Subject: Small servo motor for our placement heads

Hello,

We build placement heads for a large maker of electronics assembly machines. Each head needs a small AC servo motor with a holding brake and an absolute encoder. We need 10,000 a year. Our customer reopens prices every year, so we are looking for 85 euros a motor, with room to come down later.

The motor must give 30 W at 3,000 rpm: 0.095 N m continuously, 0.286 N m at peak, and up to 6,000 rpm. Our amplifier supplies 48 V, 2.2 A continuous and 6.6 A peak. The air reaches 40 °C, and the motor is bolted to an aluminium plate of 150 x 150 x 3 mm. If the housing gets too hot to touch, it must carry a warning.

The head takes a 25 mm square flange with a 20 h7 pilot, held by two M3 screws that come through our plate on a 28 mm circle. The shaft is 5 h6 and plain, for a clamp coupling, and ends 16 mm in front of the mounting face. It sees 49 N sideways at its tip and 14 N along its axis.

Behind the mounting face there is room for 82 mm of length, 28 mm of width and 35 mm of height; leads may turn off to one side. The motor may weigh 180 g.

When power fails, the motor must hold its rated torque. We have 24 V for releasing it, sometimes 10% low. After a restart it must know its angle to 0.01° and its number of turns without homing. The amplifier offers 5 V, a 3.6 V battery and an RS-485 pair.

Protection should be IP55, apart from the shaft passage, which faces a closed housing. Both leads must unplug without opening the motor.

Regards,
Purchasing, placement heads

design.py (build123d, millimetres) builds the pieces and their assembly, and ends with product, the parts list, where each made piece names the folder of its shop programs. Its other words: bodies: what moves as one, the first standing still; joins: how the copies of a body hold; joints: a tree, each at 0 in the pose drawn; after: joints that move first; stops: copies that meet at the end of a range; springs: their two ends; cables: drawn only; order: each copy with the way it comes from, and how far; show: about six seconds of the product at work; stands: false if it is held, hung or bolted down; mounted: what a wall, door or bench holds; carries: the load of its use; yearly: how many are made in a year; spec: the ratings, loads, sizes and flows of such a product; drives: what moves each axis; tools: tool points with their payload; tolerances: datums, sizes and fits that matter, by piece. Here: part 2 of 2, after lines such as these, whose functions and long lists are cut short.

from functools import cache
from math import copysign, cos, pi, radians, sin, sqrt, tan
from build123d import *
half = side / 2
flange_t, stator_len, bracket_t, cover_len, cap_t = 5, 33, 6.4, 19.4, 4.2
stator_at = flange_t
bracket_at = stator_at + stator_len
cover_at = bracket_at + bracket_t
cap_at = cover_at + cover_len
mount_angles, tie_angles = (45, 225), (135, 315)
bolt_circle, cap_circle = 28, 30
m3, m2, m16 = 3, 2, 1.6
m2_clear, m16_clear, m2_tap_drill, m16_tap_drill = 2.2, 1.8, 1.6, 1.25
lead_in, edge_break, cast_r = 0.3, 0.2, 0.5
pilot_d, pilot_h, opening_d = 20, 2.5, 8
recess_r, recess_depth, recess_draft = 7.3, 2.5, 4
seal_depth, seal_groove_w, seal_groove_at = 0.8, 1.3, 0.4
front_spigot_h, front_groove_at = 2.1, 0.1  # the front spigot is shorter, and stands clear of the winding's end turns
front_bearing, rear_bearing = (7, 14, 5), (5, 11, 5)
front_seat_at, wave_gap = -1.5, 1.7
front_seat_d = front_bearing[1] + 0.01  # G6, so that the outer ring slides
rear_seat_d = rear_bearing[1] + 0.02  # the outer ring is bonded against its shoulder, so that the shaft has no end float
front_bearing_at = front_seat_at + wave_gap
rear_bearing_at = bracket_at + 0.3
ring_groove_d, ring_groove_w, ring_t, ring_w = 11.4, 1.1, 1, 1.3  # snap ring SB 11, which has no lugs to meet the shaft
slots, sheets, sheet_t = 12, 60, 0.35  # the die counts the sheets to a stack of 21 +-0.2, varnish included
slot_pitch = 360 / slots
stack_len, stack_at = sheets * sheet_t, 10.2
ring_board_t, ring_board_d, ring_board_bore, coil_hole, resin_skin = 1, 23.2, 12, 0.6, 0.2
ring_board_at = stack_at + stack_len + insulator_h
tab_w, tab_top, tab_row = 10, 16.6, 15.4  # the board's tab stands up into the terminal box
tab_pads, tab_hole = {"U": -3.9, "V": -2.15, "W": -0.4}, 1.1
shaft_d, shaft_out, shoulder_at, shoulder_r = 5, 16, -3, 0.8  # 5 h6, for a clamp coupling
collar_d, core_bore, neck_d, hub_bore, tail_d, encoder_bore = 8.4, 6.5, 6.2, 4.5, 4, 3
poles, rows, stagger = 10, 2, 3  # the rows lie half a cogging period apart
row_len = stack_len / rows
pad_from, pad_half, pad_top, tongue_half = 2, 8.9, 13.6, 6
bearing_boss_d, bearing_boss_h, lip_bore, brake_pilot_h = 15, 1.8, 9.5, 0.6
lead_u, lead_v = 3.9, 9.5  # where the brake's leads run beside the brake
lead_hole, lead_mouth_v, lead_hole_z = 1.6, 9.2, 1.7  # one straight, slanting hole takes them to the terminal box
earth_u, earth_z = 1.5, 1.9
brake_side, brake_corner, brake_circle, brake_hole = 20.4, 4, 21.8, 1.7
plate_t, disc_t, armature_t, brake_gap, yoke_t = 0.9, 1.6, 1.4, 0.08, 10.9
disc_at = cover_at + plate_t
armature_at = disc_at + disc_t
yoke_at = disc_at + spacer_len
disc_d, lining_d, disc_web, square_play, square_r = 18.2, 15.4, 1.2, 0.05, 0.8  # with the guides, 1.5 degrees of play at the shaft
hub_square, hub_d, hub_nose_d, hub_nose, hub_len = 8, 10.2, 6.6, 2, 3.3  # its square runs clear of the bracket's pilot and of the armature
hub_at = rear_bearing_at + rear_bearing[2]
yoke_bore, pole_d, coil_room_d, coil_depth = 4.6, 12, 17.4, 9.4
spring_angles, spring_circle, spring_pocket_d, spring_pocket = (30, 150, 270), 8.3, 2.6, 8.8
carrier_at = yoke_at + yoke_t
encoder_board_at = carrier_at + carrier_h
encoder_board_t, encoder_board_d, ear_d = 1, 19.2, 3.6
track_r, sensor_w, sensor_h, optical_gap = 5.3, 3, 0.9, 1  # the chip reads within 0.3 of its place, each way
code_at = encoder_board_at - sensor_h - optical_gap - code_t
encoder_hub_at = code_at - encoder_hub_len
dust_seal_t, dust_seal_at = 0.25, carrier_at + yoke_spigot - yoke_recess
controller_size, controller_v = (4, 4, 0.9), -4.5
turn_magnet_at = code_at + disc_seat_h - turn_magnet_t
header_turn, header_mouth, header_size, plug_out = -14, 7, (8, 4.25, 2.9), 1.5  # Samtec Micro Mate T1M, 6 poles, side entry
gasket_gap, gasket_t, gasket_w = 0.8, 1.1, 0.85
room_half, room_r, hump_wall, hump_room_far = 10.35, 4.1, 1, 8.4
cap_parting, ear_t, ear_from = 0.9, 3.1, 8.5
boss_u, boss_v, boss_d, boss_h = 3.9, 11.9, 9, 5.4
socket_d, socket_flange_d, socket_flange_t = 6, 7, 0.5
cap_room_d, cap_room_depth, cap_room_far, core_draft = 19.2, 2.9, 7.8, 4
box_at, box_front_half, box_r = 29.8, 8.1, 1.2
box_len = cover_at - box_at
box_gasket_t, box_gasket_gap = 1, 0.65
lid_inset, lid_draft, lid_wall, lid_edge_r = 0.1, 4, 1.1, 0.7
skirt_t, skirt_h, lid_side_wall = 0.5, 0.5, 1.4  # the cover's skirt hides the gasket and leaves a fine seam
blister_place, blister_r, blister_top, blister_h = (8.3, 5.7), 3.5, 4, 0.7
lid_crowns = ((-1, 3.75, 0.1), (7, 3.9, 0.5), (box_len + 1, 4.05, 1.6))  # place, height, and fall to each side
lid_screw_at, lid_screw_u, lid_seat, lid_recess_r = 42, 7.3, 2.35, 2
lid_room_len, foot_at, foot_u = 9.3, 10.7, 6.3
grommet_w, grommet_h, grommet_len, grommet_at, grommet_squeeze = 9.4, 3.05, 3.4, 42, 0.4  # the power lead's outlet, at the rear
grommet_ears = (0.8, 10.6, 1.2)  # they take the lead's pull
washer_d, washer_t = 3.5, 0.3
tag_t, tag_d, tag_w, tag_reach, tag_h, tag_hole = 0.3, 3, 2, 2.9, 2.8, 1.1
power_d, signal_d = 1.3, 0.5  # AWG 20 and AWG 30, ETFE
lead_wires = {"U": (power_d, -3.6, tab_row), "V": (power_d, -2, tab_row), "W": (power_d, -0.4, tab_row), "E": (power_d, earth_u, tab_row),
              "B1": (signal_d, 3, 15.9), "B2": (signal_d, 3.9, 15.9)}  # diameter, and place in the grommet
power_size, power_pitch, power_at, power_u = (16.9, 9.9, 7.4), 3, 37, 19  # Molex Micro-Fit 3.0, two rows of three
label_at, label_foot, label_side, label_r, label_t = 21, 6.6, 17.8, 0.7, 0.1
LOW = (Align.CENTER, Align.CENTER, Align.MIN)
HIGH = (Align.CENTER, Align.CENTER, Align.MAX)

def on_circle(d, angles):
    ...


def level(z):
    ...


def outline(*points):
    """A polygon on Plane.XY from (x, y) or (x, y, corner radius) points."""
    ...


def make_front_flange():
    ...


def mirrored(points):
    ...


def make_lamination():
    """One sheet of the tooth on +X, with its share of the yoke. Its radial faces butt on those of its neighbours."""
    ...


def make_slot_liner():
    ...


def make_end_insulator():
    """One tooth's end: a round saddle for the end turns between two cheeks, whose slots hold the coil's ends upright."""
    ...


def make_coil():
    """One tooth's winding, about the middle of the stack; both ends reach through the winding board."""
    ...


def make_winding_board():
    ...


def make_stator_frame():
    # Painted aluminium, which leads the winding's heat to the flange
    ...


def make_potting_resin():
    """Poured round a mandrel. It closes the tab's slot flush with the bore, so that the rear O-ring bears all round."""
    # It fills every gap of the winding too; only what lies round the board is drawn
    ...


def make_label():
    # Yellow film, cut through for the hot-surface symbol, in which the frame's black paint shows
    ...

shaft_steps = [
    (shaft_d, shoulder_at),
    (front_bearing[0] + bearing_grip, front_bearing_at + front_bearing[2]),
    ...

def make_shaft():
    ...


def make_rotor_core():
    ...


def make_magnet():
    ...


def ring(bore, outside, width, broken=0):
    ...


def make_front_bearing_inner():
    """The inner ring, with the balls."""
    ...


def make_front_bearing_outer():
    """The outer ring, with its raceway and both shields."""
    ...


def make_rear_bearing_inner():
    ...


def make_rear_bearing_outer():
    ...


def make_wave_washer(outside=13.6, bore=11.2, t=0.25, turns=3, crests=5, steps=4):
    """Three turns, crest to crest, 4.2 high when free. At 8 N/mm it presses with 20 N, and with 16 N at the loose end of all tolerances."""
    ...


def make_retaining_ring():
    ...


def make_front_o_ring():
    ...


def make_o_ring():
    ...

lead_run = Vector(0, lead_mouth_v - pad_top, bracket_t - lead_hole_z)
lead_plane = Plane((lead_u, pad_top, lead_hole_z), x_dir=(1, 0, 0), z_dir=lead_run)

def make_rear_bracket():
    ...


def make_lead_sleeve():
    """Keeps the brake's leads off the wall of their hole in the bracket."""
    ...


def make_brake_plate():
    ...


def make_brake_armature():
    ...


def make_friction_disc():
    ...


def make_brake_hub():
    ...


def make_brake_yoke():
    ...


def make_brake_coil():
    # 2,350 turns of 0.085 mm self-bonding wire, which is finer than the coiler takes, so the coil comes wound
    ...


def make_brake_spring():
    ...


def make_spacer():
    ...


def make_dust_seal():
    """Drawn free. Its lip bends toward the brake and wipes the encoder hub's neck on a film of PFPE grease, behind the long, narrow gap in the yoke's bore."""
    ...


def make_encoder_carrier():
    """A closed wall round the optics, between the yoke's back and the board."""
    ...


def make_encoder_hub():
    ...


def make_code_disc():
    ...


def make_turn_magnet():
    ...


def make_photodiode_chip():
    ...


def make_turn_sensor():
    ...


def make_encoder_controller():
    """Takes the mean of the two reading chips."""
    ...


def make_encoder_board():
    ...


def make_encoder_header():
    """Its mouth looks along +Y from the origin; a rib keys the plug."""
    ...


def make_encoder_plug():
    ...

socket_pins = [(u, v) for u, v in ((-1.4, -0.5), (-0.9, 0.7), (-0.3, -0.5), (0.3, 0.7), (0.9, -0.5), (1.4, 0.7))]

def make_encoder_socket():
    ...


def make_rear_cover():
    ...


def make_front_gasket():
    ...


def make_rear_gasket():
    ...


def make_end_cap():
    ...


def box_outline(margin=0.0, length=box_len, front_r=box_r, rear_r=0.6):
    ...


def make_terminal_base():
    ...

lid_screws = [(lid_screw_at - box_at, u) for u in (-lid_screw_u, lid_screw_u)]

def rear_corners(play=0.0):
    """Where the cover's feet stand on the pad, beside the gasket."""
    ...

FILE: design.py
def inside_skirt(play=0.0):
    """The room within the cover's skirt, which is open to the rear."""
    margin = lid_inset + skirt_t + play
    return box_outline(margin, box_len + margin - lid_inset, front_r=0.6, rear_r=0.1)


def make_terminal_gasket():
    """Open to the rear, where its ends lie against the grommet."""
    web, gap = 2.4, grommet_w / 2
    window = [(web, web - box_front_half, 0.5), (lid_room_len - 0.3, web - box_front_half, 0.4), (lid_room_len - 0.3, -gap, 0.4), (box_len + 1, -gap)]
    with BuildPart() as part:
        with BuildSketch():
            add(inside_skirt(0.1))
            add(outline(*window, *mirrored(window)), mode=Mode.SUBTRACT)
            add(rear_corners(0.15), mode=Mode.SUBTRACT)
        extrude(amount=box_gasket_t)
    return part.part


def under_crown(lower=0.0):
    """All that lies under the cover's roof, which is flat in front and arches over the grommet."""
    with BuildPart() as roof:
        for x, height, fall in lid_crowns:
            with BuildSketch(Plane.YZ.offset(x)):
                with BuildLine():
                    eave = height - fall - lower
                    ThreePointArc((-pad_half, eave), (0, height - lower), (pad_half, eave))
                    Polyline((pad_half, eave), (pad_half, -1), (-pad_half, -1), (-pad_half, eave))
                make_face()
        loft()
    return roof.part


@cache
def lid_outside():
    with BuildPart() as lid:
        extrude(box_outline(lid_inset, rear_r=box_r), amount=6, taper=lid_draft)
        add(under_crown(), mode=Mode.INTERSECT)
        fillet(lid.faces().sort_by(Axis.Z)[-1].edges(), lid_edge_r)
        # A low blister on the far side of the roof
        with BuildPart():
            with Locations((*blister_place, blister_top)):
                Sphere(blister_r, align=HIGH)
            split(bisect_by=level(blister_top - blister_h))
        # A recess for each screw, open to the side and the rear
        for x, y in lid_screws:
            out = 1 if y > 0 else -1
            recess = outline((x - lid_recess_r, y - out * lid_recess_r, lid_recess_r - 0.01), (x + 5, y - out * lid_recess_r), (x + 5, y + out * 5), (x - lid_recess_r, y + out * 5))
            extrude(Pos(Z=lid_seat) * recess, amount=3, taper=-2, mode=Mode.SUBTRACT)
    return lid.part


@cache
def lid_room():
    # The room over the tab, and the channel that squeezes the grommet
    with BuildPart() as room:
        extrude(box_outline(lid_inset + lid_side_wall, lid_room_len + lid_inset + lid_side_wall, 0.6), amount=4, taper=lid_draft)
        add(under_crown(lid_wall), mode=Mode.INTERSECT)
        with Locations((lid_room_len - 1, 0)):
            Box(box_len, grommet_w, grommet_h - box_gasket_gap, align=(Align.MIN, Align.CENTER, Align.MIN))
        with Locations((grommet_at - box_at - 0.1, 0)):
            Box(*[size + 0.2 for size in grommet_ears], align=(Align.MIN, Align.CENTER, Align.MIN))
    return room.part


def make_terminal_cover():
    with BuildPart() as lid:
        add(lid_outside())
        add(lid_room(), mode=Mode.SUBTRACT)
        with BuildSketch():
            add(box_outline(lid_inset, rear_r=box_r))
            add(inside_skirt(), mode=Mode.SUBTRACT)
            add(rear_corners(), mode=Mode.SUBTRACT)
        extrude(amount=skirt_h, dir=(0, 0, -1))
        # Two feet limit the gasket's squeeze
        with BuildSketch():
            add(box_outline(lid_inset, rear_r=box_r))
            add(rear_corners(), mode=Mode.INTERSECT)
            with Locations(*[(x, y - copysign(1, y)) for x, y in lid_screws]):
                SlotCenterToCenter(2, m16_clear, rotation=90, mode=Mode.SUBTRACT)
        extrude(amount=box_gasket_gap, dir=(0, 0, -1))
        with Locations(*lid_screws):
            Cylinder(m16_clear / 2, lid_seat, align=LOW, mode=Mode.SUBTRACT)
    return lid.part


def make_lead_grommet():
    """Drawn free: the cover squeezes it on to the pad and round the wires. Z runs along the motor's axis."""
    ear_len, ear_w, ear_h = grommet_ears
    with BuildPart() as grommet:
        with BuildSketch():
            with Locations((0, pad_top + grommet_h / 2)):
                RectangleRounded(grommet_w + 0.1, grommet_h + grommet_squeeze, 0.2)
        extrude(amount=grommet_len)
        with Locations((0, pad_top + box_gasket_gap + 0.2)):
            Box(ear_w, ear_h, ear_len, align=(Align.CENTER, Align.MIN, Align.MIN))
        for d, u, v in lead_wires.values():
            with Locations((u, v)):
                Cylinder(d / 2, grommet_len, align=LOW, mode=Mode.SUBTRACT)
    return grommet.part


power_poles = {name: (column * power_pitch, power_size[2] / 2 + row * power_pitch / 2)
               for name, column, row in (("B2", -1, 1), ("B1", -1, -1), ("E", 0, 1), ("W", 0, -1), ("V", 1, 1), ("U", 1, -1))}


def make_power_socket():
    """The wires enter at x = 0, and its mouth looks along -X. Two cells have cut corners, which key it."""
    length, width, height = power_size
    cell, depth = 2.6, 7
    with BuildPart() as socket:
        Box(length, width, height, align=(Align.MAX, Align.CENTER, Align.MIN))
        with BuildSketch(Plane.YZ.offset(-length)) as cells:
            with Locations(*power_poles.values()):
                Rectangle(cell, cell)
            chamfer(cells.vertices().group_by(Axis.Y)[0].sort_by(Axis.X)[:4], 0.6)
        extrude(amount=depth, mode=Mode.SUBTRACT)
        with Locations(*[(depth - length, u, z) for u, z in power_poles.values()]):
            Box(depth - 2, 0.64, 0.64, align=(Align.MAX, Align.CENTER, Align.CENTER))
        with Locations(*[(0, u, z) for u, z in power_poles.values()]):
            Box(2, cell - 0.4, cell - 0.4, align=(Align.MAX, Align.CENTER, Align.CENTER), mode=Mode.SUBTRACT)
        # The catch for the mating plug's latch
        extrude(Plane.XZ * outline((0.5 - length, height), (3.5 - length, height), (3.5 - length, height + 1.3), (2.8 - length, height + 1.3)), amount=0.7, both=True)
    return socket.part


def make_earth_tag():
    with BuildPart() as tag:
        with BuildSketch(Plane.XZ):
            with BuildLine():
                FilletPolyline((0, tag_t / 2), (-tag_reach, tag_t / 2), (-tag_reach, tag_h), radius=1.5 * tag_t)
            trace(line_width=tag_t)
        extrude(amount=tag_w / 2, both=True)
        Cylinder(tag_d / 2, tag_t, align=LOW)
        Cylinder(brake_hole / 2, tag_t, align=LOW, mode=Mode.SUBTRACT)
        with Locations(Plane((-tag_reach, 0, tab_row - pad_top), z_dir=(1, 0, 0))):
            Cylinder(tag_hole / 2, 2 * tag_t, mode=Mode.SUBTRACT)
    return tag.part


# ---------------------------------------------------------------- screws

def pan_screw(d, length, head_d, head_h, star=False):
    """The head stands on z = 0; its recess is a cross, or a six-lobed star."""
    with BuildPart() as screw:
        Cylinder(head_d / 2, head_h, align=LOW)
        fillet(screw.edges().sort_by(Axis.Z)[-1], 0.58 * head_h)
        Cylinder(d / 2, length, align=HIGH)
        chamfer(screw.edges().sort_by(Axis.Z)[0], 0.12 * d)
        with BuildSketch(level(head_h)):
            if star:
                Circle(0.27 * head_d)
                with PolarLocations(0.29 * head_d, 6):
                    Circle(0.095 * head_d, mode=Mode.SUBTRACT)
            else:
                Rectangle(0.55 * head_d, 0.14 * head_d)
                Rectangle(0.14 * head_d, 0.55 * head_d)
        extrude(amount=-0.6 * head_h, mode=Mode.SUBTRACT)
    return screw.part


tie_len, cap_screw_len, lid_screw_len, earth_screw_len, brake_screw_len, short_screw_len = 40, 25, 6, 3, 18, 8
low_head = (2.8, 0.8)  # JCIS 10-70, No. 0, type 3


def make_tie_screw():
    return pan_screw(m2, tie_len, 4, 1.6, star=True)


def make_cap_screw():
    return pan_screw(m2, cap_screw_len, 3.5, 1.3)


def make_terminal_screw():
    return pan_screw(m16, lid_screw_len, *low_head)


def make_earth_screw():
    return pan_screw(m16, earth_screw_len, *low_head)


def make_brake_screw():
    return pan_screw(m16, brake_screw_len, 3.2, 1.3)


def make_short_screw():
    return pan_screw(m16, short_screw_len, *low_head)


def make_terminal_washer():
    return ring(brake_hole, washer_d, washer_t)


# ---------------------------------------------------------------- assembly

def at(station, u=0, v=0, turn=0, flip=False):
    """A place on the motor: u toward its far side, v up; flip turns the piece to face forward."""
    return Location(Plane((station, u, half + v), x_dir=(0, 1, 0), z_dir=(1, 0, 0))) * Rot(Z=turn) * Rot(X=180 * flip)


def spot(station, u=0, v=0):
    return [station, u, half + v]


lid_v = pad_top + box_gasket_gap
gasket_squeeze = (gasket_t - gasket_gap) / 2
header_place = at(encoder_board_at + encoder_board_t, turn=header_turn) * Pos(Y=header_mouth)
plug_place = header_place * Pos(Z=header_size[2] / 2)
socket_place = at(cap_at + cap_room_depth, boss_u, boss_v, header_turn)
sleeve_place = at(bracket_at) * Location(lead_plane.offset(lead_hole / 2))
label_place = Pos(label_at, -half, label_foot) * Rot(X=90)
front_seal_at, rear_seal_at = stator_at + front_groove_at + seal_groove_w / 2, bracket_at - seal_groove_at - seal_groove_w / 2

if __name__ == "__main__":
    lamination, liner, insulator, coil = make_lamination(), make_slot_liner(), make_end_insulator(), make_coil()
    core, magnet, spring, spacer = make_rotor_core(), make_magnet(), make_brake_spring(), make_spacer()
    tie_screw, cap_screw, brake_screw, short_screw = make_tie_screw(), make_cap_screw(), make_brake_screw(), make_short_screw()
    terminal_screw, terminal_washer, photodiode_chip = make_terminal_screw(), make_terminal_washer(), make_photodiode_chip()
    assembly = Compound(children=[
        at(0) * make_front_flange(),  # Front flange-1
        at(stator_at) * make_stator_frame(),  # Stator frame-1
        at(stator_at) * make_potting_resin(),  # Potting resin-1
        *[at(stack_at + n * sheet_t, turn=k * slot_pitch) * lamination for k in range(slots) for n in range(sheets)],  # Lamination
        *[at(stack_at + flip * stack_len, turn=k * slot_pitch, flip=flip) * liner for flip in (0, 1) for k in range(slots)],  # Slot liner
        *[at(stack_at + rear * stack_len, turn=k * slot_pitch, flip=not rear) * insulator for rear in (0, 1) for k in range(slots)],  # End insulator
        *[at(stack_at + stack_len / 2, turn=k * slot_pitch) * coil for k in range(slots)],  # Coil
        at(ring_board_at) * make_winding_board(),  # Winding board-1
        at(front_seal_at) * make_front_o_ring(),  # Front O-ring-1
        at(rear_seal_at) * make_o_ring(),  # O-ring-1
        label_place * make_label(),  # Label-1
        at(0) * make_shaft(),  # Shaft-1
        *[at(stack_at + row * row_len, turn=row * stagger) * core for row in range(rows)],  # Rotor core
        *[at(stack_at + row * row_len + 0.05, turn=row * stagger + k * 360 / poles) * magnet for row in range(rows) for k in range(poles)],  # Magnet
        at(front_bearing_at) * make_front_bearing_inner(),  # Front bearing inner-1
        at(front_bearing_at) * make_front_bearing_outer(),  # Front bearing outer-1
        at(front_seat_at + wave_gap / 2) * make_wave_washer(),  # Wave washer-1
        at(rear_bearing_at) * make_rear_bearing_inner(),  # Rear bearing inner-1
        at(rear_bearing_at) * make_rear_bearing_outer(),  # Rear bearing outer-1
        at(rear_bearing_at - ring_t) * make_retaining_ring(),  # Retaining ring-1
        at(bracket_at) * make_rear_bracket(),  # Rear bracket-1
        sleeve_place * make_lead_sleeve(),  # Lead sleeve-1
        *[at(recess_depth, u, v, flip=True) * tie_screw for u, v in on_circle(bolt_circle, tie_angles)],  # Tie screw
        at(hub_at) * make_brake_hub(),  # Brake hub-1
        at(cover_at) * make_brake_plate(),  # Brake plate-1
        at(disc_at) * make_friction_disc(),  # Friction disc-1
        at(armature_at) * make_brake_armature(),  # Brake armature-1
        at(yoke_at) * make_brake_yoke(),  # Brake yoke-1
        at(yoke_at + edge_break) * make_brake_coil(),  # Brake coil-1
        *[at(yoke_at - brake_gap, u, v) * spring for u, v in on_circle(spring_circle, spring_angles)],  # Brake spring
        *[at(disc_at, u, v) * spacer for u, v in on_circle(brake_circle, mount_angles + tie_angles)],  # Spacer
        *[at(cover_at, u, v, flip=True) * short_screw for u, v in on_circle(brake_circle, mount_angles)],  # Short screw
        *[at(carrier_at, u, v) * brake_screw for u, v in on_circle(brake_circle, tie_angles)],  # Brake screw
        at(carrier_at) * make_encoder_carrier(),  # Encoder carrier-1
        at(dust_seal_at) * make_dust_seal(),  # Dust seal-1
        at(encoder_hub_at) * make_encoder_hub(),  # Encoder hub-1
        at(code_at) * make_code_disc(),  # Code disc-1
        at(turn_magnet_at) * make_turn_magnet(),  # Turn magnet-1
        at(encoder_board_at) * make_encoder_board(),  # Encoder board-1
        *[at(encoder_board_at, turn=turn) * Pos(Y=-track_r) * photodiode_chip for turn in (0, 180)],  # Photodiode chip
        at(encoder_board_at) * make_turn_sensor(),  # Turn sensor-1
        at(encoder_board_at + encoder_board_t, 0, controller_v) * make_encoder_controller(),  # Encoder controller-1
        header_place * make_encoder_header(),  # Encoder header-1
        plug_place * make_encoder_plug(),  # Encoder plug-1
        *[at(encoder_board_at + encoder_board_t, u, v) * short_screw for u, v in on_circle(brake_circle, mount_angles)],  # Short screw
        at(cover_at - gasket_squeeze) * make_front_gasket(),  # Front gasket-1
        at(cover_at) * make_rear_cover(),  # Rear cover-1
        at(cap_at - gasket_gap - gasket_squeeze) * make_rear_gasket(),  # Rear gasket-1
        at(cap_at) * make_end_cap(),  # End cap-1
        socket_place * make_encoder_socket(),  # Encoder socket-1
        *[at(cap_at + ear_t, u, v) * cap_screw for u, v in on_circle(cap_circle, mount_angles)],  # Cap screw
        Pos(*spot(box_at, 0, half)) * make_terminal_base(),  # Terminal base-1
        Pos(*spot(box_at, 0, (pad_top + lid_v - box_gasket_t) / 2)) * make_terminal_gasket(),  # Terminal gasket-1
        Pos(*spot(bracket_at + earth_z, earth_u, pad_top)) * make_earth_tag(),  # Earth tag-1
        Pos(*spot(bracket_at + earth_z, earth_u, pad_top + tag_t)) * make_earth_screw(),  # Earth screw-1
        at(grommet_at) * make_lead_grommet(),  # Lead grommet-1
        Pos(power_at, power_u) * make_power_socket(),  # Power socket-1
        Pos(*spot(box_at, 0, lid_v)) * make_terminal_cover(),  # Terminal cover-1
        *[Pos(*spot(box_at + x, u, lid_v + lid_seat)) * terminal_washer for x, u in lid_screws],  # Terminal washer
        *[Pos(*spot(box_at + x, u, lid_v + lid_seat + washer_t)) * terminal_screw for x, u in lid_screws],  # Terminal screw
    ])


def made(name, material, finish, **more):
    return {name: {"folder": name.lower().replace(" ", "_"), "material": material, "finish": finish, **more}}


def bought(name, what, material, finish, **more):
    return {name: {"bought": what, "material": material, "finish": finish, **more}}


def screw(name, what, d, pitch, length):
    return bought(name, f"{what}, with locking patch", "steel", "zinc steel", threads=[{"male": True, "d": d, "pitch": pitch, "from": [0, 0, 0], "to": [0, 0, -length]}])


def copies(name, count, first=1):
    return [f"{name}-{k}" for k in range(first, first + count)]


FRONT, REAR, UP, DOWN, FAR = [-1, 0, 0], [1, 0, 0], [0, 0, 1], [0, 0, -1], [0, 1, 0]


def put(names, way=None, travel=None, **more):
    step = {"put": [names] if isinstance(names, str) else names, **more}
    return step | {"from": way, "travel": travel} if way else step


def outward(angle):
    return [0, cos(radians(angle)), sin(radians(angle))]


def wire(d, colour, *points):
    return {"d": d, "finish": f"{colour} plastic", "through": [["frame", list(p), list(way)] for p, way in points]}


# How far each wire swings to the rear as it turns to the far side, and at what height it ends that turn
lead_turns = {"B1": (3, 14.7), "B2": (2.2, 14.7), "E": (4.1, 14.4), "W": (5.5, 14.5), "V": (4.8, 15.7), "U": (6.1, 15.8)}


def pigtail(name, tuck=1.1, edge_u=11.5, edge_v=9, bend=5):
    """Through the grommet, round to the far side, over the body's edge and down to the power socket."""
    (_, u, v), (swing, high), (pole_u, pole_z) = lead_wires[name], lead_turns[name], power_poles[name]
    outlet = grommet_at + grommet_len
    x, low, end_u, end_v = outlet + swing - tuck, high - tuck, power_u + pole_u, pole_z - half
    return [(spot(grommet_at, u, v), REAR), (spot(outlet, u, v), REAR), (spot(outlet + swing, u + swing, high), FAR), (spot(x, edge_u, low), FAR),
            (spot(x, edge_u + low - edge_v, edge_v), DOWN), (spot(x, end_u, end_v + bend), DOWN), (spot(x - bend, end_u, end_v), FRONT), (spot(power_at - 2, end_u, end_v), FRONT)]


def brake_lead(name, beside, bend=1.6):
    """In one length from the coil, along the brake and through the bracket's slanting hole, then in a loop of slack to the grommet."""
    u, (_, outlet_u, outlet_v) = lead_u + beside, lead_wires[name]
    slant = lead_run.normalized()
    upward, setback = [-slant.Z, 0, -slant.Y], bend * tan(radians(slant.get_angle(Vector(0, 0, 1)) / 2))

    def in_hole(v):
        return bracket_at + lead_hole_z + (v - pad_top) * slant.Z / slant.Y

    knee, loop_v = in_hole(lead_v), outlet_v - bend * (1 + slant.Z)
    loop_at = in_hole(loop_v) - bend * slant.Y
    return wire(signal_d, "black", (spot(yoke_at + 6, u, sqrt((coil_room_d / 2 - 0.1) ** 2 - u**2)), [-1, 0, 0.6]), (spot(yoke_at + 1, u, lead_v), FRONT),
                (spot(knee + setback, u, lead_v), FRONT), (spot(knee - setback * slant.Z, u, lead_v - setback * slant.Y), upward), (spot(in_hole(loop_v), u, loop_v), upward),
                (spot(loop_at - bend, u, outlet_v - bend), UP), (spot(loop_at, (u + outlet_u) / 2, outlet_v), REAR), *pigtail(name))


def encoder_wire(k, colour, bend=2):
    """From the plug forward into the hump and back to the socket: the loop lets the cap stand off while the plug goes in."""
    start, end = (plug_place * Pos(k - 2.5, plug_out)).position, (socket_place * Pos(*socket_pins[k], -socket_flange_t)).position
    u, low, turn_at = start.Y + 0.5, room_half + 0.6, cap_at - 6
    return wire(0.45, colour, (start, plug_way), (spot(start.X - bend, u, low), FRONT), (spot(turn_at, u, low), FRONT), (spot(turn_at - bend, u, low + bend), UP),
                (spot(turn_at, u, low + 2 * bend), REAR), (end, REAR))


tab_at = ring_board_at + ring_board_t
plug_way = (plug_place * Pos(Y=1)).position - plug_place.position

# Supplies, all from the amplifier and its cabinet, which also hold the fuses, the overload model and the brake's varistor:
# - Phases U, V, W: 48 V inverter, 2.2 A rated and 6.6 A peak; power socket (8.5 A, 600 V), three AWG 20 wires, winding board, four coils in series a phase, in star.
# - Earth: power socket, AWG 20 wire, tag screwed to the rear bracket.
# - Brake: 24 V, 75 mA, through the relay of the stop circuit; the coil's own two leads, crimped and clicked into the power socket once they are threaded.
# - Encoder: 5 V, about 90 mA, 3.6 V backup at 30 uA, RS-485 pair and shield; encoder socket, six ETFE wires, plug, header on the encoder board.
cables = [
    *[wire(power_d, "black", (spot(tab_at, u, tab_row), REAR), *pigtail(name)) for name, u in tab_pads.items()],
    wire(power_d, "green", (spot(bracket_at + earth_z - tag_reach + tag_t / 2, earth_u, tab_row), REAR), *pigtail("E")),
    brake_lead("B1", -0.3),
    brake_lead("B2", 0.3),
    *[encoder_wire(k, colour) for k, colour in enumerate(("red", "black", "orange", "blue", "white", "grey"))],
]

teeth, magnets = [copies("Lamination", sheets, first=1 + k * sheets) for k in range(slots)], copies("Magnet", rows * poles)
liners, insulators, coils = copies("Slot liner", 2 * slots), copies("End insulator", 2 * slots), copies("Coil", slots)


def wound_tooth(k):
    """The steps that build one tooth aside and set it into the ring."""
    first, *others = teeth[k]
    steps = [put(first), *[put(name, REAR, 2) for name in others], put(liners[k::slots], REAR, 25), put(insulators[k], FRONT, 5), put(insulators[slots + k], REAR, 5),
             put(coils[k], in_place="wound")]
    return [{"group": f"tooth {k + 1}", "steps": steps}, put(f"@tooth {k + 1}", outward(k * slot_pitch) if k else None, 8)]


def on_seat(k):
    """A point in the middle of one of the shaft's steps, on its skin."""
    (d, end), start = shaft_steps[k], shaft_steps[k - 1][1] if k else -shaft_out
    return [d / 2, 0, (start + end) / 2]


product = {
    "name": "30 W AC servo motor, 25 mm flange, with brake and absolute encoder",
    "yearly": 10000,
    "pieces": {
        **made("Front flange", "aluminium A380", "aluminium"),
        **made("Rear bracket", "aluminium A380", "aluminium"),
        **made("End cap", "aluminium A380", "aluminium"),
        **made("Stator frame", "aluminium 6063-T6", "#1c1c1e paint"),
        **made("Lamination", "electrical steel M270-35A", "steel"),
        **made("Slot liner", "PET", "white plastic"),
        **made("End insulator", "PPS-GF40", "#d9cfb4 plastic"),
        **made("Coil", "copper", "copper", flexible=True),  # the wire comes enamelled
        **made("Winding board", "FR4", "green plastic"),
        **made("Label", "PET", "#e0c418 plastic"),
        **made("Shaft", "steel C45", "steel"),
        **made("Rotor core", "sintered steel", "steel"),
        **made("Brake hub", "alloy steel 42CrMo4", "blackened steel"),
        **made("Brake plate", "steel DC01", "nickel"),
        **made("Friction disc", "bakelite", "#5a4632 plastic"),  # a phenolic holding-brake lining of friction 0.45, and 0.3 at its worst
        **made("Brake armature", "steel DC01", "nickel"),
        **made("Brake yoke", "sintered steel", "steel"),
        **made("Brake spring", "stainless steel 304", "stainless steel"),
        **made("Spacer", "stainless steel 303", "stainless steel"),
        **made("Encoder carrier", "PPS-GF40", "#d9cfb4 plastic"),
        **made("Encoder hub", "brass C360", "brass"),
        **made("Encoder board", "FR4", "green plastic"),
        **made("Front gasket", "rubber NBR", "black rubber"),
        **made("Rear gasket", "rubber NBR", "black rubber"),
        **made("Rear cover", "PBT-GF30 V0", "#141618 plastic"),
        **made("Terminal base", "PBT-GF30 V0", "#1c1c1e plastic"),
        **made("Terminal gasket", "foam", "black rubber"),  # closed-cell EPDM, soft enough for a cover that is screwed at one end
        **made("Terminal cover", "PBT-GF30 V0", "#1a1a1c plastic"),
        **made("Lead grommet", "rubber NBR", "black rubber"),
        **made("Earth tag", "brass C260", "tin"),
        **bought("Potting resin", "filled epoxy potting resin, 1 W/mK, cured at 100 C", "epoxy resin", "black plastic"),
        **bought("Magnet", "NdFeB arc magnet N48SH, nickel plated, 10.4 x 3.4 x 1.25", "NdFeB", "nickel", grams=0.3),
        **bought("Front bearing inner", "ball bearing 687ZZ 7x14x5", "steel", "steel", grams=1),
        **bought("Front bearing outer", "ball bearing 687ZZ 7x14x5", "steel", "steel", grams=1.9),
        "Rear bearing inner": {"bought": "BEARING 685"},
        "Rear bearing outer": {"bought": "BEARING 685"},
        **bought("Wave washer", "crest-to-crest wave spring 11.2 x 13.6 x 0.25, 3 turns, 4.2 free, 20 N at 1.7", "spring steel", "blackened steel", flexible=True),
        **bought("Retaining ring", "internal snap ring SB 11, 1 x 1.3, 11.6 free", "spring steel", "blackened steel", flexible=True),
        "Front O-ring": {"bought": "ORING 21x1", "material": "rubber NBR"},
        "O-ring": {"bought": "ORING 21.5x1", "material": "rubber NBR"},
        **bought("Brake coil", "self-bonded magnet coil 24 V 1.8 W 320 ohm", "copper", "copper", grams=6.4),
        **bought("Lead sleeve", "PTFE sleeving 1.2 x 0.15", "PTFE", "white plastic", grams=0.01, flexible=True),
        **bought("Dust seal", "fluororubber dust lip washer 3.9 x 8.2 x 0.25", "rubber FKM", "black rubber"),
        **bought("Code disc", "reflective chrome-on-glass code disc, absolute, 13.4 x 5 x 0.5", "glass", "chrome"),
        **bought("Photodiode chip", "reflective absolute encoder chip 3.3 V with its own emitter, optical DFN 3 x 3, gap 1 +-0.3, to 125 C", "epoxy", "black plastic", grams=0.03),
        **bought("Turn magnet", "NdFeB disc magnet N35SH 3 x 1, magnetised across", "NdFeB", "nickel", grams=0.05),
        **bought("Turn sensor", "battery-backed magnetic turn counter, for 20 to 100 mT, QFN 3 x 3 x 0.8, to 125 C", "epoxy", "black plastic", grams=0.02),
        **bought("Encoder controller", "microcontroller 3.3 V, QFN 4 x 4 x 0.9, to 125 C", "epoxy", "black plastic", grams=0.04),
        **bought("Encoder header", "Samtec Micro Mate header T1M-06-GF-S-RA, gold contacts, 6 poles, 50 V 1 A, to 125 C", "LCP", "#e8e0c8 plastic", grams=0.1),
        **bought("Encoder plug", "Samtec Micro Mate plug ISS1-06, gold contacts, 6 poles, 50 V 1 A, to 125 C", "PA6", "white plastic", grams=0.06),
        **bought("Encoder socket", "sealed round push-pull socket, 6 poles, keyed, latching, 30 V 1 A", "PA6", "black plastic", grams=0.5),
        **bought("Power socket", "Molex Micro-Fit 3.0 cable housing 43020-0600 with crimp pins, 6 poles, keyed, latching, 600 V 8.5 A", "PA6", "black plastic", grams=1.8),
        **screw("Tie screw", "hexalobular pan head screw M2x40, head to ISO 14583, 8.8", m2, 0.4, tie_len),
        **screw("Cap screw", "pan head screw M2x25, head to JIS B1111", m2, 0.4, cap_screw_len),
        **screw("Terminal screw", "low pan head screw M1.6x6, JCIS 10-70", m16, 0.35, lid_screw_len),
        **screw("Earth screw", "low pan head screw M1.6x3, JCIS 10-70", m16, 0.35, earth_screw_len),
        **screw("Short screw", "low pan head screw M1.6x8, JCIS 10-70", m16, 0.35, short_screw_len),

        "Brake screw": {"bought": "ISO7045 M1.6x18"},  # fitted with thread-locker
        **bought("Terminal washer", "plain washer ISO 7092, 1.7 x 3.5 x 0.3", "steel", "zinc steel"),
    },
    "bodies": {
        "frame": ["Front flange-1"],
        # The friction disc turns with the hub, and also floats along it within the brake's gap
        "rotor": ["Shaft-1", *copies("Rotor core", rows), *magnets, "Front bearing inner-1", "Rear bearing inner-1", "Brake hub-1", "Friction disc-1",
                  "Encoder hub-1", "Code disc-1", "Turn magnet-1"],
        "armature": ["Brake armature-1"],
    },
    "joins": [
        *[[a, b, "glue"] for tooth in teeth for a, b in zip(tooth, tooth[1:])],  # bonding varnish
        *[[name, "Stator frame-1", "glue"] for tooth in teeth for name in tooth],
        ["Potting resin-1", "Stator frame-1", "glue"],
        ["Potting resin-1", "Winding board-1", "glue"],
        *[[name, teeth[k % slots][0], "glue"] for k, name in enumerate(liners + insulators[:slots])],  # by the potting resin
        *[[name, tooth[-1], "glue"] for name, tooth in zip(insulators[slots:], teeth)],
        *[[name, "Winding board-1", "solder"] for name in coils],
        *[[name, "Shaft-1", "press"] for name in ("Front bearing inner-1", "Rear bearing inner-1", "Brake hub-1")],
        *[[name, "Shaft-1", "glue"] for name in copies("Rotor core", rows)],  # retaining compound, under 0.2 MPa at the peak torque; a press would split them
        *[[name, f"Rotor core-{k // poles + 1}", "glue"] for k, name in enumerate(magnets)],
        ["Rear bearing outer-1", "Rear bracket-1", "glue"],  # retaining compound
        ["Retaining ring-1", "Rear bracket-1", "snap"],
        ["Brake coil-1", "Brake yoke-1", "glue"],
        ["Dust seal-1", "Brake yoke-1", "glue"],
        ["Encoder hub-1", "Shaft-1", "glue"],  # retaining compound
        ["Code disc-1", "Encoder hub-1", "glue"],
        ["Turn magnet-1", "Encoder hub-1", "glue"],
        *[[name, "Encoder board-1", "solder"] for name in (*copies("Photodiode chip", 2), "Turn sensor-1", "Encoder controller-1")],
        ["Encoder header-1", "Encoder board-1", "solder"],
        ["Encoder plug-1", "Encoder header-1", "press"],  # a friction lock that pulls out by hand
        ["Encoder socket-1", "End cap-1", "glue"],
        *[[name, "Rear cover-1", "glue"] for name in ("Front gasket-1", "Rear gasket-1")],
        # The base is bedded in silicone sealant, which closes its seams and peels for service
        ["Terminal base-1", "Stator frame-1", "glue"],
        ["Terminal base-1", "Rear bracket-1", "glue"],
        ["Label-1", "Stator frame-1", "glue"],
    ],
    "joints": [
        {"name": "shaft", "type": "hinge", "on": "frame", "moves": "rotor", "at": spot(0), "axis": REAR, "after": {"brake": brake_gap}},
        # Three springs close the brake with 24 N at a mean radius of 8.4: 0.18 N m at a friction of 0.45, 0.12 N m at 0.3, and the rated torque down to 0.23.
        # At 21.6 V and 100 C the coil opens it with 42 N, and still lifts it when wear has widened the gap to 0.12.
        {"name": "brake", "type": "slide", "on": "frame", "moves": "armature", "at": spot(armature_at), "axis": REAR, "range": [0, brake_gap]},
    ],
    "stops": [
        {"joint": "brake", "at": 0, "between": ["Brake armature-1", "Friction disc-1"]},
        {"joint": "brake", "at": brake_gap, "between": ["Brake armature-1", "Brake yoke-1"]},
    ],
    "springs": [{"copy": f"Brake spring-{k + 1}", "from": ["armature", spot(yoke_at - brake_gap, u, v)], "to": ["frame", spot(yoke_at + spring_pocket, u, v)]}
                for k, (u, v) in enumerate(on_circle(spring_circle, spring_angles))],
    # With hot magnets the winding gives 0.106 N m at 2.2 A and 0.30 N m at 6.6 A; at 6,000 rpm it induces 25 V between phases, at the crest.
    # A phase has 0.83 ohm at 20 C. The rated torque takes 2.0 A, and with brake, iron and bearings 16 W are lost when hot:
    # on a 150 x 150 x 3 aluminium plate in air of 40 C the winding and the encoder board reach about 105 C, and the bracket 98 C.
    "drives": [{"joint": "shaft", "by": ["Coil-1", "Magnet-1"], "rated": 0.095, "peak": 0.286, "speed": 36000, "brake": True}],
    "tools": [{"on": "Shaft-1", "at": spot(-shaft_out), "payload_kg": 5}],  # a motor has no payload; this is the shaft's radial rating of 49 N
    "cables": cables,
    "order": [
        # Each tooth is stacked, insulated and wound in the open; the twelve are then closed round a mandrel
        *[step for k in range(slots) for step in wound_tooth(k)],
        put("Winding board-1", REAR, 10),
        put("Stator frame-1", FRONT, 35),
        put("Potting resin-1", in_place="poured"),
        {"group": "bracket", "steps": [
            put("Rear bracket-1"),
            put(["Rear bearing inner-1", "Rear bearing outer-1"], FRONT, 15),
            put("Retaining ring-1", FRONT, 10),
            put("Lead sleeve-1", [-lead_run.Z / lead_run.length, 0, -lead_run.Y / lead_run.length], 10),
            put("O-ring-1", FRONT, 10),
        ]},
        put("@bracket", REAR, 15),
        {"group": "rotor", "steps": [
            put("Shaft-1"),
            *[put(name, REAR, 55) for name in copies("Rotor core", rows)],
            *[put(name, outward(k // poles * stagger + k * 360 / poles), 8) for k, name in enumerate(magnets)],
            put(["Front bearing inner-1", "Front bearing outer-1"], FRONT, 25),
        ]},
        put("@rotor", FRONT, 60),
        {"group": "flange", "steps": [put("Front flange-1"), put("Front O-ring-1", REAR, 10), put("Wave washer-1", REAR, 12)]},
        put("@flange", FRONT, 25),
        put(copies("Tie screw", 2), FRONT, 45),
        put("Brake hub-1", REAR, 20),
        {"group": "brake", "steps": [
            put("Brake yoke-1"),
            put("Dust seal-1", REAR, 5),
            put("Brake coil-1", FRONT, 12),
            put(copies("Brake spring", 3), FRONT, 12),
            put("Brake armature-1", FRONT, 10),
            put(copies("Spacer", 4), FRONT, 10),
            put("Friction disc-1", FRONT, 10),
            put("Brake plate-1", FRONT, 10),
            put(copies("Short screw", 2), FRONT, 12),  # tightened on a stepped mandrel, which centres plate and disc on the yoke's bore
        ]},
        put("@brake", REAR, 22),
        put(copies("Brake screw", 2), REAR, 20),
        put("Encoder hub-1", REAR, 10),  # against the shaft's shoulder, which sets the optical gap
        put("Code disc-1", REAR, 8),  # its tracks are centred within 0.003 on the turning shaft, and the glue is then cured by light
        put("Turn magnet-1", REAR, 8),
        put("Encoder carrier-1", REAR, 10),
        {"group": "board", "steps": [
            put("Encoder board-1"),
            put(copies("Photodiode chip", 2), FRONT, 5),
            put("Turn sensor-1", FRONT, 5),
            put("Encoder controller-1", REAR, 5),
            put("Encoder header-1", REAR, 8),
        ]},
        put("@board", REAR, 10),
        put(copies("Short screw", 2, first=3), REAR, 12),
        {"group": "cover", "steps": [put("Rear cover-1"), put("Front gasket-1", FRONT, 5), put("Rear gasket-1", REAR, 5)]},
        put("@cover", REAR, 28),
        put("Encoder plug-1", list(plug_way), 5),
        {"group": "cap", "steps": [put("End cap-1"), put("Encoder socket-1", FRONT, 12)]},
        put("@cap", REAR, 12),
        put(copies("Cap screw", 2), REAR, 30),
        put("Terminal base-1", UP, 10),
        put("Earth tag-1", UP, 10),
        put("Earth screw-1", UP, 10),
        put("Terminal gasket-1", UP, 10),
        put("Lead grommet-1", UP, 10),
        put("Power socket-1", FAR, 10),
        put("Terminal cover-1", UP, 10),
        put(copies("Terminal washer", 2), UP, 10),
        put(copies("Terminal screw", 2), UP, 12),
        put("Label-1", [0, -1, 0], 10),
    ],
    "show": [
        {"move": {"brake": brake_gap}, "seconds": 0.4},
        {"move": {"shaft": 1080}, "seconds": 2},
        {"move": {"shaft": 990}, "seconds": 0.5},
        {"move": {"shaft": 900}, "seconds": 0.5},
        {"move": {"shaft": 0}, "seconds": 2},
        {"move": {"brake": 0}, "seconds": 0.6},
    ],
    "tolerances": {
        "Shaft": {"features": [{"at": on_seat(0), "size": "h6"},
                               {"at": on_seat(1), "size": [-0.001, 0.005]},  # 7 k5
                               {"at": on_seat(5), "size": [-0.001, 0.004]},  # 5 k5
                               {"at": on_seat(6), "size": [0, 0.008]},  # 4.5 r6
                               {"at": [(rear_bearing[0] + neck_d) / 4, 0, rear_bearing_at], "place": 0.05},
                               {"at": [(encoder_bore + tail_d) / 4, 0, encoder_hub_at], "place": 0.05}]},
        "Brake hub": {"features": [{"at": [hub_bore / 2, 0, hub_nose], "size": "H6"}, {"at": [hub_nose_d / 2, 0, hub_len], "place": 0.05}]},
        "Front flange": {"features": [{"at": [pilot_d / 2, 0, -pilot_h / 2], "size": "h7"},
                                      {"at": [front_seat_d / 2, 0, flange_t / 2], "size": [-0.004, 0.007]}]},  # 14 G6
        "Rear bracket": {"features": [{"at": [(lip_bore + rear_seat_d) / 4, 0, hub_at - bracket_at], "place": 0.05}]},
        "Friction disc": {"features": [{"at": [(lining_d + disc_d) / 4, 0, disc_t], "place": 0.05}]},
        "Brake yoke": {"features": [{"at": [(coil_room_d + brake_side) / 4, 0, 0], "place": 0.05}]},
    },
    "stands": False,
    "mounted": ["Front flange-1"],
    "carries": [{"on": ["Shaft-1"], "newtons": 49}],
    "spec": {
        "size": [89.4, None, 30.8],  # the body is 25 wide, and the lead lies beside it
        "grams": 160,
        "volts": 48,
        "watts": 30,
        "ip": 55,  # apart from the shaft's passage, which has no seal
        "mates": [["Front flange-1", "PCD 28"]],
        "loads": [{"on": "Shaft-1", "newtons": 14, "way": REAR, "at": spot(-shaft_out)}, {"joint": "shaft", "newton_metres": 0.286}],
    },
}
